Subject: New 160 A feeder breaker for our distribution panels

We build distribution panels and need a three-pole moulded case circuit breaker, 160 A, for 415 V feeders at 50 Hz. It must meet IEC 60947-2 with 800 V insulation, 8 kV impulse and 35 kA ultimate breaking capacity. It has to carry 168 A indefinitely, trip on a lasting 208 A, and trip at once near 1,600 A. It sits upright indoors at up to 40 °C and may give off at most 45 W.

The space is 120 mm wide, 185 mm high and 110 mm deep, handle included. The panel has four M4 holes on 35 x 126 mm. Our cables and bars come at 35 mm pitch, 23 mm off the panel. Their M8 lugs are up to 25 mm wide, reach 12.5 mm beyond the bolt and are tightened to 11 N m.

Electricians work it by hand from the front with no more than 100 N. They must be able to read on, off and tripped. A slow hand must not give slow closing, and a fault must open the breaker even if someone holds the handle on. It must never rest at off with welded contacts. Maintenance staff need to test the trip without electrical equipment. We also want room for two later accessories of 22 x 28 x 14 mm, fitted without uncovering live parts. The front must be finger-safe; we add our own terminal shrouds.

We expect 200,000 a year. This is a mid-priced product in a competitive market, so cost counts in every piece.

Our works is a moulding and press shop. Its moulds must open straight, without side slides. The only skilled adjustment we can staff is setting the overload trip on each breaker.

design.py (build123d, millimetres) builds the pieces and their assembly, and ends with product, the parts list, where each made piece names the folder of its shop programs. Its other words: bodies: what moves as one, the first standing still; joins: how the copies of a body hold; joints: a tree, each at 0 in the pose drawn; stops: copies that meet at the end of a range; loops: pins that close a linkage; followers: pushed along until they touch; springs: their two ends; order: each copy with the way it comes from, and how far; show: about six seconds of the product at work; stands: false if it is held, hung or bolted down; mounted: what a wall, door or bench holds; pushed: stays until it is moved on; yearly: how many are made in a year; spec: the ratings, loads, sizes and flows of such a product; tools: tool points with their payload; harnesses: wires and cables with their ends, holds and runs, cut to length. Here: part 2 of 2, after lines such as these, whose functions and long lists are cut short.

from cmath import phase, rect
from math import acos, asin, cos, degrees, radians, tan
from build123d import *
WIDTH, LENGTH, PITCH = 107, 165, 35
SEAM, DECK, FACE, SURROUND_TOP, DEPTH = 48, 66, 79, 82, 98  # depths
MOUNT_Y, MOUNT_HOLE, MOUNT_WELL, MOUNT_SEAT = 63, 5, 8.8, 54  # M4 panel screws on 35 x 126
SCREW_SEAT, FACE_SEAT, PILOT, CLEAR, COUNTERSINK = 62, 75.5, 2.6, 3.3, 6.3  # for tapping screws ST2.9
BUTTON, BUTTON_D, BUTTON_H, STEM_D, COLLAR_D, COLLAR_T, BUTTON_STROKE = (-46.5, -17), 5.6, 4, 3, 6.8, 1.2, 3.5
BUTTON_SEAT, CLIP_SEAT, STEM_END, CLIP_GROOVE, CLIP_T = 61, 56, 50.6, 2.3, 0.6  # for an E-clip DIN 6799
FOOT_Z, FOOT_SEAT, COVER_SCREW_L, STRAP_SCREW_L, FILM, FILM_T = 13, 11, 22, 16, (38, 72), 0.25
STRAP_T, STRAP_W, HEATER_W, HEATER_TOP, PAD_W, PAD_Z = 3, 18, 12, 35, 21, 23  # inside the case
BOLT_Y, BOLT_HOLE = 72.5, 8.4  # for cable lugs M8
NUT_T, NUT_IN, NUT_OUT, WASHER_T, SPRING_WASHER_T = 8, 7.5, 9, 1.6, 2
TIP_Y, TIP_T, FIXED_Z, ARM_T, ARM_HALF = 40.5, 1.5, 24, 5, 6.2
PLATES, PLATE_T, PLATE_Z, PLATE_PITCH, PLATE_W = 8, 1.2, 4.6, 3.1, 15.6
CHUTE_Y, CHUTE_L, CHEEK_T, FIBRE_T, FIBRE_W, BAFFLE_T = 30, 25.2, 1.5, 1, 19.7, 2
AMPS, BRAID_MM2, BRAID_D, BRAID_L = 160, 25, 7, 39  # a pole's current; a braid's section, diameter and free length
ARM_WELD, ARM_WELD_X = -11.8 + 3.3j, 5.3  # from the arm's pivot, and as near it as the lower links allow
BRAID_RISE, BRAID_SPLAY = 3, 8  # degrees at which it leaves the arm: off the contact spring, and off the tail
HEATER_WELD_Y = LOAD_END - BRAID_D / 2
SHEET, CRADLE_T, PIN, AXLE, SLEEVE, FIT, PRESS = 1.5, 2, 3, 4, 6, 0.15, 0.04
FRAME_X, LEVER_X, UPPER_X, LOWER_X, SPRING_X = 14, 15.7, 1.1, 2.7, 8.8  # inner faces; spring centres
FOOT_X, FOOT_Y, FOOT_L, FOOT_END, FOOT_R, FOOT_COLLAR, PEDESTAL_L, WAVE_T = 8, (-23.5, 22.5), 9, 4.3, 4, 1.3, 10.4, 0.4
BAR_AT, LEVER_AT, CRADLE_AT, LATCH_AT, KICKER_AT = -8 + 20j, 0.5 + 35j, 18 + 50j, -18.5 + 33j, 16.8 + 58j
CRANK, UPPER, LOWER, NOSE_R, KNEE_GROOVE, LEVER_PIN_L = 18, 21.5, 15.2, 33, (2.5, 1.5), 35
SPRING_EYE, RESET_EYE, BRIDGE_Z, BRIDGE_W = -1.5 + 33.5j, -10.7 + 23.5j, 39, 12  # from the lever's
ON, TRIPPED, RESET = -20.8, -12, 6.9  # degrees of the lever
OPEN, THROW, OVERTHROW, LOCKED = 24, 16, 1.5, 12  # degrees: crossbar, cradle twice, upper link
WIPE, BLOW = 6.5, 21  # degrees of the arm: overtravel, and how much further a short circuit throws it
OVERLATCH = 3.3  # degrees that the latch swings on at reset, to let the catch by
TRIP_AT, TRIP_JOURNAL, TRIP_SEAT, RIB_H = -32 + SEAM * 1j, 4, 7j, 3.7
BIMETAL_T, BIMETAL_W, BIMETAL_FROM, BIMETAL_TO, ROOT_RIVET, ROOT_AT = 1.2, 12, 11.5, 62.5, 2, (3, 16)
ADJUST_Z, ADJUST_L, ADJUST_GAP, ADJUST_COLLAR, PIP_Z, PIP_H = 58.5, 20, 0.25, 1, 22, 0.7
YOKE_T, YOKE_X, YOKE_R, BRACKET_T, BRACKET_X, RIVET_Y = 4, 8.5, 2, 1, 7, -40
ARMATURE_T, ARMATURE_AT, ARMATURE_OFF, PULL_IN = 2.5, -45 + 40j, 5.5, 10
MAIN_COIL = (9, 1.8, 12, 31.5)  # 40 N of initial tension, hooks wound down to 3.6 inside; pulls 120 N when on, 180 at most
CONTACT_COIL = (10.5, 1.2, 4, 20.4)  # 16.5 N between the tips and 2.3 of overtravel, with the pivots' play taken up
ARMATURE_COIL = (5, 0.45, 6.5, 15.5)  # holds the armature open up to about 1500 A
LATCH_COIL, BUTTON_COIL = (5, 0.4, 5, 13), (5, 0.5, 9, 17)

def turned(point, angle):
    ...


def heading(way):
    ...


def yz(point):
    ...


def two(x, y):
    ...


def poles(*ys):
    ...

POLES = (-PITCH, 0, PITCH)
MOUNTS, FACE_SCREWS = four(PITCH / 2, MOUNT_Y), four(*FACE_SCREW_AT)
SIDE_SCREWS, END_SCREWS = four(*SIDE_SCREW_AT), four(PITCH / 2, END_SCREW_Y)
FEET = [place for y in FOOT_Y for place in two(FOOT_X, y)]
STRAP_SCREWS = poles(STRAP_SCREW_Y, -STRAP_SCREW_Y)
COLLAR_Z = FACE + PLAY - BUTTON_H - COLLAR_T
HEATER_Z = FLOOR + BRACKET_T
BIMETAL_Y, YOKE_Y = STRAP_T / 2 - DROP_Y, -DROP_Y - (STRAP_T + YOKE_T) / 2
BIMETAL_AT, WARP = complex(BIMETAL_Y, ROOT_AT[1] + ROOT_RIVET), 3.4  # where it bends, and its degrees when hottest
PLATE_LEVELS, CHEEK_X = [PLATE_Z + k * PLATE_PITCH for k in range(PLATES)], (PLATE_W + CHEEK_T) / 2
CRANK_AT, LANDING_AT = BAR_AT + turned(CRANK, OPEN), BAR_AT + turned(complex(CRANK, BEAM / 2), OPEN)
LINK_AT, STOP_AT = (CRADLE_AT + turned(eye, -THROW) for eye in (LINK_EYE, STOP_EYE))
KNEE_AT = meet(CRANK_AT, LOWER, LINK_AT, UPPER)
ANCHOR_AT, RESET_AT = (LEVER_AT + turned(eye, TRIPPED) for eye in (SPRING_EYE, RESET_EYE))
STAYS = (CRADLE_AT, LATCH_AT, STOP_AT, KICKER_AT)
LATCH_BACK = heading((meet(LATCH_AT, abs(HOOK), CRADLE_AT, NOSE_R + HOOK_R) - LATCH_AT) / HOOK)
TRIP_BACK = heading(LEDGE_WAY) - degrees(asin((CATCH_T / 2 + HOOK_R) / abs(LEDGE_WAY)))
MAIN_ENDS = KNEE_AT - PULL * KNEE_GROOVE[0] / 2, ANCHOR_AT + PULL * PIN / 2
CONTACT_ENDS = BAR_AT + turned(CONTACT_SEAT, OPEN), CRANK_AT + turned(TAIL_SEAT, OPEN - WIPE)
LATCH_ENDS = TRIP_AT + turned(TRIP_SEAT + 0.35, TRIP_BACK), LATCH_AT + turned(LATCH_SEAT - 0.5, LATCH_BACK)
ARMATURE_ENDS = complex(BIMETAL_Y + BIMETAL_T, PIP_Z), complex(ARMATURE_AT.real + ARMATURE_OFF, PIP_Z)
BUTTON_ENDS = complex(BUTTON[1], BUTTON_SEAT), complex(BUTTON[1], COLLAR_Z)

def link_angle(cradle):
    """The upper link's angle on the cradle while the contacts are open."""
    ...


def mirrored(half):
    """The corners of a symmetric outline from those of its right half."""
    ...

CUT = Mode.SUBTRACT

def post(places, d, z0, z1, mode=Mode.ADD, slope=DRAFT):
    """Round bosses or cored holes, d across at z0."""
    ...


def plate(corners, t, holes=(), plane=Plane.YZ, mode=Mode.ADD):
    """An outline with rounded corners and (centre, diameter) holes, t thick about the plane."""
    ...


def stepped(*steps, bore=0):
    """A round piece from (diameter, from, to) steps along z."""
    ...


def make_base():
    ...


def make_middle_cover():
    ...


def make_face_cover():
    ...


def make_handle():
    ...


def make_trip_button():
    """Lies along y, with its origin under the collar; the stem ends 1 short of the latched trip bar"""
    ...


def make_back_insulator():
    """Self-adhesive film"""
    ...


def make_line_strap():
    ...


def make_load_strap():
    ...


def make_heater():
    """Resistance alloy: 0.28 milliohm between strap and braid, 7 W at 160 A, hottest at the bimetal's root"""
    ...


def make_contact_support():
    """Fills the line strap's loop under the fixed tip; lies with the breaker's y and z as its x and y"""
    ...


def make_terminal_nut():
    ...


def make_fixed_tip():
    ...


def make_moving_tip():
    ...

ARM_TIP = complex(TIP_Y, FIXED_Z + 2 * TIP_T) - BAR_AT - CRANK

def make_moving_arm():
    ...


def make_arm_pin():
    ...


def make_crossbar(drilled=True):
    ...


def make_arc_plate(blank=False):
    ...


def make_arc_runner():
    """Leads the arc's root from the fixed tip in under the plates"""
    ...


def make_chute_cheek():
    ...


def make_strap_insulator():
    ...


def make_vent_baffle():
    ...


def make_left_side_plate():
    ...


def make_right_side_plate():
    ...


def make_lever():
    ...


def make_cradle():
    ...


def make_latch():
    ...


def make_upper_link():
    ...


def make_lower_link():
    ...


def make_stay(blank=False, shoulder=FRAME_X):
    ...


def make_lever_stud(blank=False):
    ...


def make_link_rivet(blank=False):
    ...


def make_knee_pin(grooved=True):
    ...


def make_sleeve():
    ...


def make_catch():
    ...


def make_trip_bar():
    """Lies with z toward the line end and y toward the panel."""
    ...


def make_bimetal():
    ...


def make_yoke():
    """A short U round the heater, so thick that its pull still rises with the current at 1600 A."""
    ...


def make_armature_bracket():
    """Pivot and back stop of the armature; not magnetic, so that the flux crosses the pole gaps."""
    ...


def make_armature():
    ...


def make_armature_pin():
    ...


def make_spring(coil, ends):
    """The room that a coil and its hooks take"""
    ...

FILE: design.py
# ---- Standard parts

def cross_recess(d, floor, top):
    for plane in (Plane.XZ, Plane.YZ):
        plate(mirrored([(d / 8, floor, 0), (0.6 * d, top, 0)]), d / 4, plane=plane, mode=CUT)


def make_pan_screw(d, length, head, high):
    with BuildPart() as screw:
        add(stepped((d, -length, 0), (head, 0, high)))
        fillet(screw.edges().sort_by(Axis.Z)[-1], high / 2)
        cross_recess(d, high / 4, high)
    return screw.part


def make_strap_screw(d=2.9):
    with BuildPart() as screw:
        add(stepped((d, -STRAP_SCREW_L, 0), (5.5, -0.4, 0)))
        post([(0, 0)], 5.5, -0.4, -1.7, slope=45)
        cross_recess(d, -1.8, 0)
    return screw.part


def make_terminal_bolt():
    with BuildPart() as bolt:
        add(stepped((8, -20, 0), (13, 0, 8)))
        chamfer(bolt.edges().sort_by(Axis.Z)[-1], 0.7)
        with BuildSketch(Plane.XY.offset(8)):
            RegularPolygon(3, 6, major_radius=False)
        extrude(amount=-4, mode=CUT)
        post([(0, 0)], 5.8, 4, 3, CUT, 60)
    return bolt.part


def make_spring_washer():
    with BuildPart() as washer:
        add(stepped((14.8, 0, SPRING_WASHER_T), bore=8.2))
        with Locations((0, 6, 0)):
            Box(0.8, 6, 8, rotation=(0, 20, 0), mode=CUT)
    return washer.part


def make_rivet(d, grip):
    r, h = 0.87 * d, 0.6 * d
    with BuildPart() as rivet:
        with BuildSketch(Plane.XZ):
            with BuildLine():
                RadiusArc((0, h), (r, 0), 0.94 * d)
                Polyline((r, 0), (d / 2, 0), (d / 2, -grip), (r, -grip))
                RadiusArc((r, -grip), (0, -grip - h), 0.94 * d)
                Line((0, -grip - h), (0, h))
            make_face()
        revolve()
    return rivet.part


def make_button_clip():
    with BuildPart() as clip:
        add(stepped((6, 0, CLIP_T), bore=CLIP_GROOVE))
        with Locations((3, 0, 0)):
            Box(6, 1.9, 2, mode=CUT)
    return clip.part


def make_locknut():
    with BuildPart() as nut:
        with BuildSketch():
            RegularPolygon(5.5 / 2, 6, major_radius=False)
            Circle(3 / 2, mode=CUT)
        extrude(amount=2.4)
    return nut.part


# ---- Assembly

UPRIGHT = Pos(0, 0, LENGTH / 2) * Rot(90, 0, 0)


def at(x, point, angle=0):
    return UPRIGHT * Pos(x, *yz(point)) * Rot(angle, 0, 0)


def across(x, point, side=1):
    return at(x, point) * Rot(0, side * 90, 0)


def between(x, ends):
    return at(x, ends[0], heading(ends[1] - ends[0]) - 90)


def each(places, z, piece, angle=0):
    return [at(x, complex(y, z), angle) * piece for x, y in places]


def spot(point, x=0):
    return list(at(x, point).position)


if __name__ == "__main__":
    SIDES, TERMINALS, ARM_OPEN = (-1, 1), poles(BOLT_Y, -BOLT_Y), OPEN - WIPE
    arc_plates = [Rot(0, turn, 0) * make_arc_plate() for turn in (0, 180)]
    cheeks = {side: Rot(0, 0, 90 + 90 * side) * Location(Plane.YZ) * make_chute_cheek() for side in SIDES}
    root_rivet = make_rivet(ROOT_RIVET, BIMETAL_T + STRAP_T + YOKE_T)
    assembly = Compound(children=[
        UPRIGHT * make_base(),  # Base-1
        UPRIGHT * make_middle_cover(),  # Middle cover-1
        UPRIGHT * make_face_cover(),  # Face cover-1
        *each(SIDE_SCREWS + END_SCREWS, SCREW_SEAT, make_pan_screw(2.9, COVER_SCREW_L, 5.5, 2.4)),  # Cover screw
        *each(FACE_SCREWS, FACE_SEAT, make_pan_screw(2.9, 9.5, 5.5, 2.4)),  # Face screw
        at(0, LEVER_AT, TRIPPED) * make_handle(),  # Handle-1
        at(0, LEVER_AT + turned((BRIDGE_Z - SHEET) * 1j, TRIPPED), TRIPPED + 180) * make_pan_screw(2.9, 9.5, 5.5, 2.4),  # Handle screw-1
        *each([BUTTON], COLLAR_Z, make_trip_button(), 90),  # Trip button
        *each([BUTTON], CLIP_SEAT - CLIP_T, Rot(0, 0, 180) * make_button_clip()),  # Button clip
        between(BUTTON[0], BUTTON_ENDS) * make_spring(BUTTON_COIL, BUTTON_ENDS),  # Button spring-1
        *each(TERMINALS, PAD_Z - STRAP_T - NUT_T / 2, make_terminal_nut())[:3],  # Terminal nut
        *each(TERMINALS, PAD_Z - STRAP_T - NUT_T / 2, make_terminal_nut(), 180)[3:],  # Terminal nut
        *each(TERMINALS, PAD_Z, stepped((16, 0, WASHER_T), bore=8.4)),  # Washer
        *each(TERMINALS, PAD_Z + WASHER_T, make_spring_washer()),  # Spring washer
        *each(TERMINALS, PAD_Z + WASHER_T + SPRING_WASHER_T, make_terminal_bolt()),  # Terminal bolt
        *each(poles(0), 0, make_line_strap()),  # Line strap
        *each(poles(0), 0, Rot(0, 0, 180) * make_load_strap()),  # Load strap
        *each(poles(0), 0, make_heater()),  # Heater
        *each(poles(0), 0, Location(Plane.YZ) * make_contact_support()),  # Contact support
        *each(poles(TIP_Y), FIXED_Z + PLATE_T / 2, make_arc_runner()),  # Arc runner
        *each(STRAP_SCREWS, PAD_Z, make_strap_screw()),  # Strap screw
        *each(poles(TIP_Y), FIXED_Z + TIP_T / 2, make_fixed_tip()),  # Fixed tip
        *[at(x, CRANK_AT + turned(ARM_TIP - TIP_T / 2 * 1j, ARM_OPEN), ARM_OPEN) * make_moving_tip() for x in POLES],  # Moving tip
        *[at(x, CRANK_AT, ARM_OPEN) * make_moving_arm() for x in POLES],  # Moving arm
        *[across(x, CRANK_AT, side) * make_arm_pin() for x, side in zip(POLES, (-1, 1, 1))],  # Arm pin
        *[between(x, CONTACT_ENDS) * make_spring(CONTACT_COIL, CONTACT_ENDS) for x in POLES],  # Contact spring
        at(0, BAR_AT, OPEN) * make_crossbar(),  # Crossbar-1
        *[at(x, complex(CHUTE_Y, FIXED_Z + z)) * arc_plates[k % 2] for x in POLES for k, z in enumerate(PLATE_LEVELS)],  # Arc plate
        *[at(x + side * CHEEK_X, complex(CHUTE_Y + CHUTE_L / 2, FIXED_Z)) * cheeks[side] for x in POLES for side in SIDES],  # Chute cheek
        *each(poles(0), PAD_Z + FIBRE_T / 2, make_strap_insulator()),  # Strap insulator
        *each(poles(CHUTE_Y + CHUTE_L + BAFFLE_T / 2), PAD_Z, make_vent_baffle(), 90),  # Vent baffle
        *each([(0, 0)], FILM_T / 2 + 0.1, make_back_insulator()),  # Back insulator
        UPRIGHT * make_left_side_plate(),  # Left side plate-1
        UPRIGHT * make_right_side_plate(),  # Right side plate-1
        *each(FEET, FOOT_SEAT - WAVE_T, stepped((6, 0, WAVE_T), bore=3.2)),  # Wave washer
        *each(FEET, FOOT_SEAT - WAVE_T, make_pan_screw(3, 6, 5.6, 2.4), 180),  # Frame screw
        *[across(0, point) * make_stay() for point in STAYS],  # Stay
        *[across(0, point, side) * make_sleeve() for side in SIDES for point in STAYS[:2]],  # Sleeve
        *[across(side * (FRAME_X + SHEET), LEVER_AT, side) * make_lever_stud() for side in SIDES],  # Lever stud
        at(0, LEVER_AT, TRIPPED) * make_lever(),  # Lever-1
        *[across(-LEVER_PIN_L / 2, point) * stepped((PIN, 0, LEVER_PIN_L)) for point in (ANCHOR_AT, RESET_AT)],  # Lever pin
        at(0, CRADLE_AT, -THROW) * make_cradle(),  # Cradle-1
        at(0, LATCH_AT, LATCH_BACK) * make_latch(),  # Latch-1
        *[at(side * (UPPER_X + SHEET / 2), LINK_AT, link_angle(-THROW) - THROW) * make_upper_link() for side in SIDES],  # Upper link
        *[between(side * (LOWER_X + SHEET / 2), (CRANK_AT, KNEE_AT)) * make_lower_link() for side in SIDES],  # Lower link
        across(0, LINK_AT) * make_link_rivet(),  # Link rivet-1
        across(0, KNEE_AT) * make_knee_pin(),  # Knee pin-1
        *[between(side * SPRING_X, MAIN_ENDS) * make_spring(MAIN_COIL, MAIN_ENDS) for side in SIDES],  # Main spring
        at(0, TRIP_AT, TRIP_BACK - 90) * make_trip_bar(),  # Trip bar-1
        at(0, TRIP_AT, TRIP_BACK) * make_catch(),  # Catch-1
        between(0, LATCH_ENDS) * make_spring(LATCH_COIL, LATCH_ENDS),  # Latch spring-1
        *each(poles(BIMETAL_Y), 0, Rot(0, 0, 180) * make_bimetal(), -90),  # Bimetal
        *each(poles(TRIP_AT.real - RIB_H - ADJUST_GAP - ADJUST_L), ADJUST_Z, stepped((3, -ADJUST_L, 0)), 90),  # Calibration screw
        *each(poles(BIMETAL_Y), ADJUST_Z, make_locknut(), 90),  # Locknut
        *each(poles(0), 0, make_yoke()),  # Yoke
        *each(poles(0), 0, make_armature_bracket()),  # Armature bracket
        *each(poles(RIVET_Y), HEATER_Z + STRAP_T, make_rivet(PIN, STRAP_T + BRACKET_T)),  # Bracket rivet
        *[at(pole + x, complex(BIMETAL_Y + BIMETAL_T, z), -90) * root_rivet for pole in POLES for x, z in two(*ROOT_AT)],  # Root rivet
        *[at(x, ARMATURE_AT) * make_armature() for x in POLES],  # Armature
        *[across(x, ARMATURE_AT) * make_armature_pin() for x in POLES],  # Armature pin
        *[between(x, ARMATURE_ENDS) * make_spring(ARMATURE_COIL, ARMATURE_ENDS) for x in POLES],  # Armature spring
    ])


def made(material, finish, *names, **more):
    return {name: {"folder": name.lower().replace(" ", "_"), "material": material, "finish": finish, **more} for name in names}


def copies(name, *numbers):
    return [f"{name}-{n}" for n in numbers]


def hinge(name, on, point, span=None, **more):
    return {"name": name, "type": "hinge", "on": on, "moves": name, "at": spot(point), "axis": RIGHT,
            **({"range": span} if span else {}), **more}


def put(names, way=None, travel=70):
    return {"put": names, **({"from": way, "travel": travel} if way else {})}


def along(way, angle=TRIPPED):
    """A direction of the tripped lever, or of a piece that stands at another angle."""
    return list(at(0, turned(way, angle)).position - at(0, 0).position)


def braid(n, side):
    """Resistance welded: one end pressed flat on the side of the arm, the other to a heel on the heater's foot.
    Between them it stands free in an arch, which has the slack for opening, overtravel and blow-off."""
    x, angle = POLES[n - 1], OPEN - WIPE
    kind = f"{BRAID_MM2} mm2 thin-strand flex braid, bare copper, orange"
    return {"name": f"Braid L{n} {'left' if side < 0 else 'right'}", "after": f"@contact {n}",
            "ends": {"arm": {"on": f"Moving arm-{n}", "by": "weld", "at": spot(CRANK_AT + turned(ARM_WELD, angle), x + side * ARM_WELD_X),
                             "out": [side * tan(radians(BRAID_SPLAY)), *along(-1, angle - BRAID_RISE)[1:]]},
                     "heater": {"on": f"Heater-{n}", "by": "weld", "out": FRONT,
                                "at": spot(complex(HEATER_WELD_Y, HEATER_Z + STRAP_T), x + side * BRAID_D / 2)}},
            "runs": [["arm", BRAID_L, "heater"]],
            "wires": [[f"L{n}", "arm.1", "heater.1", kind, AMPS / 2]]}


def plates_of(n):
    return copies("Arc plate", *range(PLATES * (n - 1) + 1, PLATES * n + 1))


LEFT, RIGHT, FRONT, BACK, TOP, BOTTOM = [-1, 0, 0], [1, 0, 0], [0, -1, 0], [0, 1, 0], [0, 0, 1], [0, 0, -1]
THREE, FOUR, SIX = (1, 2, 3), (1, 2, 3, 4), range(1, 7)
HANDLE_ON, HANDLE_OFF, HANDLE_RESET = ON - TRIPPED, RESET - TRIPPED - 2, RESET - TRIPPED
TOGGLE_ON = LOCKED - link_angle(-THROW)
TOGGLE_OFF, TOGGLE_RESET = (link_angle(cradle) - link_angle(-THROW) for cradle in (0, OVERTHROW))
LATCH_RESET = -LATCH_BACK - OVERLATCH
HELD_DOWN = {"cradle": THROW + OVERTHROW, "crossbar": 0}
LATCHED = {"cradle": THROW, "crossbar": 0, "latch": -LATCH_BACK}
TOUCHING = {"cradle": THROW, "crossbar": WIPE * ARM_TIP.real / (ARM_TIP.real + CRANK) - OPEN}
SWITCH_ON = [{"move": {"handle": -3}, "seconds": 0.8},
             {"move": {"handle": HANDLE_ON, "cradle": THROW, "toggle": TOGGLE_ON}, "seconds": 0.25}]

product = {
    "name": "Three-pole moulded case circuit breaker, 160 A",
    "yearly": 200000,
    "pieces": {
        **made("BMC", "#232326 plastic", "Base", "Crossbar", "Contact support"),
        **made("polyester film", "#232326 plastic", "Back insulator"),
        **made("BMC", "#78838f plastic", "Middle cover"),
        **made("PC V0", "#7b8793 plastic", "Face cover"),
        **made("PA6-GF30 V0", "#e0243f plastic", "Handle"),
        **made("PC V0", "#ee2f2a plastic", "Trip button"),
        **made("PBT-GF30 V0", "#e6e0cf plastic", "Trip bar"),
        **made("vulcanised fibre", "#c8707a plastic", "Chute cheek"),
        **made("vulcanised fibre", "#efe8de plastic", "Strap insulator", "Vent baffle"),
        **made("copper ETP", "silver", "Line strap", "Load strap", "Moving arm"),
        **made("silver contact AgSnO2", "silver", "Fixed tip", "Moving tip"),
        **made("nickel silver", "nickel", "Heater"),
        **made("mild steel S235", "zinc steel", "Terminal nut", "Sleeve"),
        **made("structural steel S355", "zinc steel", "Left side plate", "Right side plate", "Lever"),
        **made("steel DC01", "zinc steel", "Lower link", "Armature"),
        **made("steel DC01", "nickel", "Arc runner"),
        **made("steel DC01", "nickel", "Yoke"),
        **made("stainless steel 304", "steel", "Armature bracket"),
        **made("steel DC01", "nickel", "Arc plate", set=True),
        **made("case-hardening steel 16MnCr5", "blackened steel", "Cradle", "Latch", "Catch", "Knee pin", "Upper link"),
        **made("case-hardening steel 16MnCr5", "blackened steel", "Stay", "Link rivet", set=True),
        **made("cold-heading steel C10C", "zinc steel", "Lever stud", set=True),
        **made("cold-heading steel C10C", "zinc steel", "Arm pin", "Armature pin"),
        **made("bimetal strip steel", "steel", "Bimetal", threads=[  # a grade that bends 21e-6 per kelvin
            {"male": False, "d": 3, "pitch": 0.5, "from": [0, ADJUST_Z, 0], "to": [0, ADJUST_Z, BIMETAL_T + ADJUST_COLLAR]}]),
        **made("spring steel", "steel", "Main spring", "Contact spring", "Latch spring", "Armature spring", "Button spring"),
        "Spring washer": {"bought": "spring washer DIN 127 B8", "material": "spring steel", "finish": "zinc steel", "grams": 1.6},
        "Wave washer": {"bought": "curved spring washer DIN 137 A3", "material": "spring steel", "finish": "zinc steel", "grams": 0.06},
        "Lever pin": {"bought": "hardened dowel pin ISO 8734 3x35", "material": "bearing steel 100Cr6", "finish": "steel", "grams": 1.9},
        "Strap screw": {"bought": "countersunk tapping screw ISO 7050 ST2.9x16", "material": "steel", "finish": "zinc steel", "grams": 0.7,
                        "threads": [{"male": True, "d": 2.9, "pitch": -1.1, "from": [0, 0, -2], "to": [0, 0, -STRAP_SCREW_L]}]},
        **{name: {"bought": part, "finish": "zinc steel"} for name, part in {
            "Cover screw": "TAPPING 2.9x22", "Face screw": "TAPPING 2.9x9.5", "Handle screw": "TAPPING 2.9x9.5",
            "Terminal bolt": "ISO4762 M8x20", "Washer": "ISO7089 M8", "Frame screw": "ISO7045 M3x6",
            "Calibration screw": "ISO4026 M3x20", "Locknut": "ISO4032 M3", "Bracket rivet": "RIVET 3x4", "Root rivet": "RIVET 2x8.2",
            "Button clip": "DIN6799 2.3"}.items()},
    },
    "bodies": {
        "case": ["Base-1"],
        "handle": ["Handle-1", "Handle screw-1", "Lever-1", "Lever pin-1", "Lever pin-2"],
        "cradle": ["Cradle-1"],
        "toggle": ["Upper link-1", "Upper link-2", "Link rivet-1", "Knee pin-1"],
        "knee": ["Lower link-1", "Lower link-2"],
        "crossbar": ["Crossbar-1", *copies("Arm pin", *THREE)],
        "latch": ["Latch-1"],
        "trip bar": ["Trip bar-1", "Catch-1"],
        "button": ["Trip button-1", "Button clip-1"],
        **{f"arm {n}": [f"Moving arm-{n}", f"Moving tip-{n}"] for n in THREE},
        **{f"bimetal {n}": [f"Bimetal-{n}", f"Calibration screw-{n}", f"Locknut-{n}"] for n in THREE},
        **{f"armature {n}": [f"Armature-{n}", f"Armature pin-{n}"] for n in THREE},
    },
    "joins": [
        ["Lever pin-1", "Lever-1", "press"], ["Lever pin-2", "Lever-1", "press"],
        ["Trip bar-1", "Catch-1", "overmould"], ["Back insulator-1", "Base-1", "glue"],
        ["Link rivet-1", "Upper link-1", "stake"], ["Link rivet-1", "Upper link-2", "stake"],
        ["Lever stud-1", "Left side plate-1", "stake"], ["Lever stud-2", "Right side plate-1", "stake"],
        *[[f"Stay-{n}", f"{side} side plate-1", "stake"] for n in FOUR for side in ("Left", "Right")],
        *[[f"{a}-{n}", f"{b}-{n}", "solder"] for n in THREE for a, b in (  # resistance brazed with silver alloy
            ("Fixed tip", "Line strap"), ("Moving tip", "Moving arm"), ("Arc runner", "Line strap"), ("Heater", "Load strap"))],
        *[[f"Armature pin-{n}", f"Armature-{n}", "press"] for n in THREE],
        *[[f"Arm pin-{n}", "Crossbar-1", "press"] for n in THREE],
        *[[name, f"Chute cheek-{k}", "stake"] for n in THREE for name in plates_of(n) for k in (2 * n - 1, 2 * n)],
    ],
    "joints": [  # the trip bar has room to swing on beyond its range, where nothing drives it
        hinge("handle", "case", LEVER_AT, [HANDLE_ON, HANDLE_RESET], after=HELD_DOWN),
        hinge("cradle", "case", CRADLE_AT, [0, THROW + OVERTHROW], after={"crossbar": 0}),
        hinge("toggle", "cradle", LINK_AT, [TOGGLE_RESET, TOGGLE_ON], after={"cradle": THROW + OVERTHROW}),
        hinge("knee", "toggle", KNEE_AT),
        hinge("crossbar", "case", BAR_AT, [-OPEN - 0.06, 0], after={"cradle": THROW}),
        *[hinge(f"arm {n}", "crossbar", CRANK_AT, [0, WIPE + BLOW], at=spot(CRANK_AT, x), after=TOUCHING) for n, x in zip(THREE, POLES)],
        hinge("latch", "case", LATCH_AT, [LATCH_RESET, 0], after=HELD_DOWN),
        hinge("trip bar", "case", TRIP_AT, [-3, -TRIP_BACK], after=LATCHED),
        *[hinge(f"armature {n}", "case", ARMATURE_AT, [-PULL_IN, 0], at=spot(ARMATURE_AT, x)) for n, x in zip(THREE, POLES)],
        *[hinge(f"bimetal {n}", "case", BIMETAL_AT, [-WARP, 0], at=spot(BIMETAL_AT, x), flexes=f"Bimetal-{n}", holds_by="load")
          for n, x in zip(THREE, POLES)],  # heat curves the strip along its whole length
        {"name": "button", "type": "slide", "on": "case", "moves": "button", "at": spot(BUTTON_ENDS[0], BUTTON[0]),
         "axis": BACK, "range": [0, BUTTON_STROKE]},
    ],
    "loops": [{"between": ["knee", "crossbar"], "at": spot(CRANK_AT), "axis": RIGHT}],
    "followers": [
        {"joint": "trip bar", "pushed": True,  # the latch spring returns it against the latch's ledge
         "between": ["Trip bar-1", "Trip button-1", *copies("Armature", *THREE), *copies("Calibration screw", *THREE)]},
        *[{"joint": f"arm {n}", "between": [f"Moving tip-{n}", f"Fixed tip-{n}"], "toward": -1} for n in THREE]],
    "stops": [{"joint": joint, "at": value, "between": [a, b]} for joint, value, a, b in (
        ("handle", HANDLE_ON, "Handle-1", "Middle cover-1"), ("handle", HANDLE_RESET, "Handle-1", "Middle cover-1"),
        ("cradle", 0, "Cradle-1", "Stay-3"), ("crossbar", 0, "Crossbar-1", "Middle cover-1"),
        ("latch", LATCH_RESET, "Latch-1", "Cradle-1"), ("trip bar", -TRIP_BACK, "Catch-1", "Latch-1"),
        ("button", 0, "Button clip-1", "Middle cover-1"), ("button", BUTTON_STROKE, "Trip button-1", "Middle cover-1"),
        *[(f"arm {n}", value, f"Moving arm-{n}", "Crossbar-1") for n in THREE for value in (0, WIPE + BLOW)],
        *[(f"armature {n}", value, f"Armature-{n}", f"{on}-{n}") for n in THREE
          for value, on in ((0, "Armature bracket"), (-PULL_IN, "Yoke"))])],
    "harnesses": [braid(n, side) for n in THREE for side in (-1, 1)],
    "springs": [{"copy": name, "from": [a, spot(ends[0], x)], "to": [b, spot(ends[1], x)]} for name, a, b, ends, x in (
        ("Main spring-1", "toggle", "handle", MAIN_ENDS, -SPRING_X), ("Main spring-2", "toggle", "handle", MAIN_ENDS, SPRING_X),
        ("Latch spring-1", "trip bar", "latch", LATCH_ENDS, 0), ("Button spring-1", "case", "button", BUTTON_ENDS, BUTTON[0]),
        *[(f"Contact spring-{n}", "crossbar", f"arm {n}", CONTACT_ENDS, x) for n, x in zip(THREE, POLES)],
        *[(f"Armature spring-{n}", f"bimetal {n}", f"armature {n}", ARMATURE_ENDS, x) for n, x in zip(THREE, POLES)])],

    "order": [
        *[step for n in THREE for step in (
            {"group": f"line {n}", "steps": [
                put([f"Line strap-{n}"]), put([f"Fixed tip-{n}"], FRONT), put([f"Arc runner-{n}"], FRONT),
                put([f"Contact support-{n}"], RIGHT), put([f"Strap insulator-{n}"], RIGHT)]},
            {"group": f"contact {n}", "steps": [put([f"Moving arm-{n}"]), put([f"Moving tip-{n}"], BACK)]},
            {"group": f"pole {n}", "steps": [  # the braids are welded in a jig, before bimetal, rivets and springs are near
                put([f"Load strap-{n}"]), put([f"Heater-{n}"], TOP), put([f"@contact {n}"], FRONT),
                put([f"Bimetal-{n}"], FRONT), put([f"Yoke-{n}"], BACK),
                put(copies("Root rivet", 2 * n - 1, 2 * n), TOP),
                put([f"Armature bracket-{n}"], BACK), put([f"Bracket rivet-{n}"], FRONT),
                put([f"Armature spring-{n}"], TOP), put([f"Armature-{n}"], FRONT), put([f"Armature pin-{n}"], RIGHT),
                put([f"Calibration screw-{n}"], BOTTOM), put([f"Locknut-{n}"], BOTTOM)]},
            {"group": f"chute {n}", "steps": [
                put([f"Chute cheek-{2 * n - 1}"]), put(plates_of(n), RIGHT), put([f"Chute cheek-{2 * n}"], RIGHT)]})],
        {"group": "linkage", "steps": [
            put(["Upper link-1"]), put(["Knee pin-1", "Link rivet-1"], RIGHT), put(["Cradle-1"], RIGHT), put(["Upper link-2"], RIGHT),
            put(["Lower link-1"], LEFT), put(["Lower link-2"], RIGHT)]},
        {"group": "lever", "steps": [put(["Lever-1"]), put(["Handle-1"], along(1j)), put(["Handle screw-1"], along(-1j))]},
        {"group": "right plate", "steps": [put(["Right side plate-1"]), put(["Lever stud-2"], RIGHT)]},
        {"group": "trip", "steps": [put(["Catch-1"]), put(["Trip bar-1"], BOTTOM)]},
        {"group": "mechanism", "steps": [
            put(["Left side plate-1"]), put(["Lever stud-1"], LEFT), put(copies("Stay", *FOUR), RIGHT), put(copies("Sleeve", 1, 2), RIGHT),
            put(["@linkage"], RIGHT), put(["Latch-1"], RIGHT), put(copies("Sleeve", 3, 4), RIGHT), put(["@right plate"], RIGHT),
            put(copies("Main spring", 1, 2), FRONT), put(["@lever"], along(1j)), put(copies("Lever pin", 1, 2), RIGHT),
            put(["Latch spring-1"], BOTTOM), {"put": ["@trip"], "path": [[0, 0.1, 0.9], [0, 3, 0], [0, 2.6, -2.3], [0, 0, -40]]}]},
        {"group": "bar", "steps": [
            put(["Crossbar-1"]), put(copies("Contact spring", *THREE), FRONT), put(["@pole 1"], FRONT), put(["Arm pin-1"], LEFT)]},
        {"group": "switch", "steps": [  # the centre arm is threaded in under the latch, so that its braids lie over the frame's feet
            put(["@mechanism"]), {"put": ["@pole 2"], "path": [[0, 4, -3], [0, 7, -17], [0, 7, -10], [0, 50, 0]]},
            put(["@bar"], BACK), {"put": ["Arm pin-2"], "path": [[17, 0, 0], along(-60j, OPEN)]},
            {"put": ["@pole 3"], "path": [[0, -17, 0], [40, 0, 0]]}, put(["Arm pin-3"], RIGHT)]},
        {"group": "cover", "steps": [
            put(["Middle cover-1"]), put(["Button spring-1"], FRONT), put(["Trip button-1"], FRONT),
            {"put": ["Button clip-1"], "path": [[10, 0, 0], [0, 50, 0]]}]},
        put(["Base-1"]), put(copies("Terminal nut", *SIX), FRONT), *[put([f"@line {n}"], FRONT) for n in THREE],
        put(copies("Strap screw", *THREE), FRONT), *[put([f"@chute {n}"], FRONT) for n in THREE], put(copies("Vent baffle", *THREE), FRONT),
        # The releases hang on their braids and go in with the switch; they are calibrated before the cover goes on.
        put(["@switch"], FRONT), put(copies("Strap screw", 4, 5, 6), FRONT),
        *[put(copies(name, *FOUR), BACK) for name in ("Wave washer", "Frame screw")], put(["Back insulator-1"], BACK),
        put(["@cover"], FRONT, 90), put(copies("Cover screw", *range(1, 9)), FRONT),
        put(["Face cover-1"], FRONT), put(copies("Face screw", 1, 2, 3, 4), FRONT),
        *[put(copies(name, *SIX), FRONT) for name in ("Washer", "Spring washer", "Terminal bolt")],
    ],
    "show": [
        {"move": {"handle": HANDLE_RESET, **HELD_DOWN}, "seconds": 1.1},  # reset
        {"move": {"latch": LATCH_RESET}, "seconds": 0.15},
        {"move": {"trip bar": -TRIP_BACK}, "seconds": 0.15},
        {"move": {"handle": HANDLE_OFF, **LATCHED}, "seconds": 0.2},
        *SWITCH_ON,
        {"move": {"handle": HANDLE_OFF - 6}, "seconds": 0.6},  # off
        {"move": {"handle": HANDLE_OFF, "cradle": THROW, "toggle": TOGGLE_OFF}, "seconds": 0.2},
        *SWITCH_ON,
        {"move": {"button": BUTTON_STROKE}, "seconds": 0.6},  # push to trip
        {"move": {"latch": 0, "trip bar": 0}, "seconds": 0.1},
        {"move": {"cradle": 0, "toggle": 0, "handle": 0}, "seconds": 0.3},
        {"move": {"button": 0, "trip bar": 0}, "seconds": 0.5},
    ],
    # Ratings of the type: the loss is its upper limit, and IP20 leaves out the terminals, which take shrouds
    "spec": {"volts": 415, "amps": AMPS, "hz": 50, "ka": 35, "bil_kv": 8, "watts_lost": 39, "ip": 20, "grams": 1900,
             "size": [WIDTH, DEPTH, LENGTH], "swap": {"pull": FRONT, "grip": "Base-1", "live": False, "tools": True},
             "loads": [{"joint": "handle", "newtons": 120}], "hot": dict.fromkeys(copies("Heater", *THREE), 160),  # at 1.3 x 160 A
             "mates": [[f"{end} strap-{n}", "lug M8"] for end in ("Line", "Load") for n in THREE]
             + [["Base-1", f"holes {PITCH}"], ["Base-1", f"holes {2 * MOUNT_Y}"]]},
    "stands": False,
    "mounted": ["Base-1"],
}
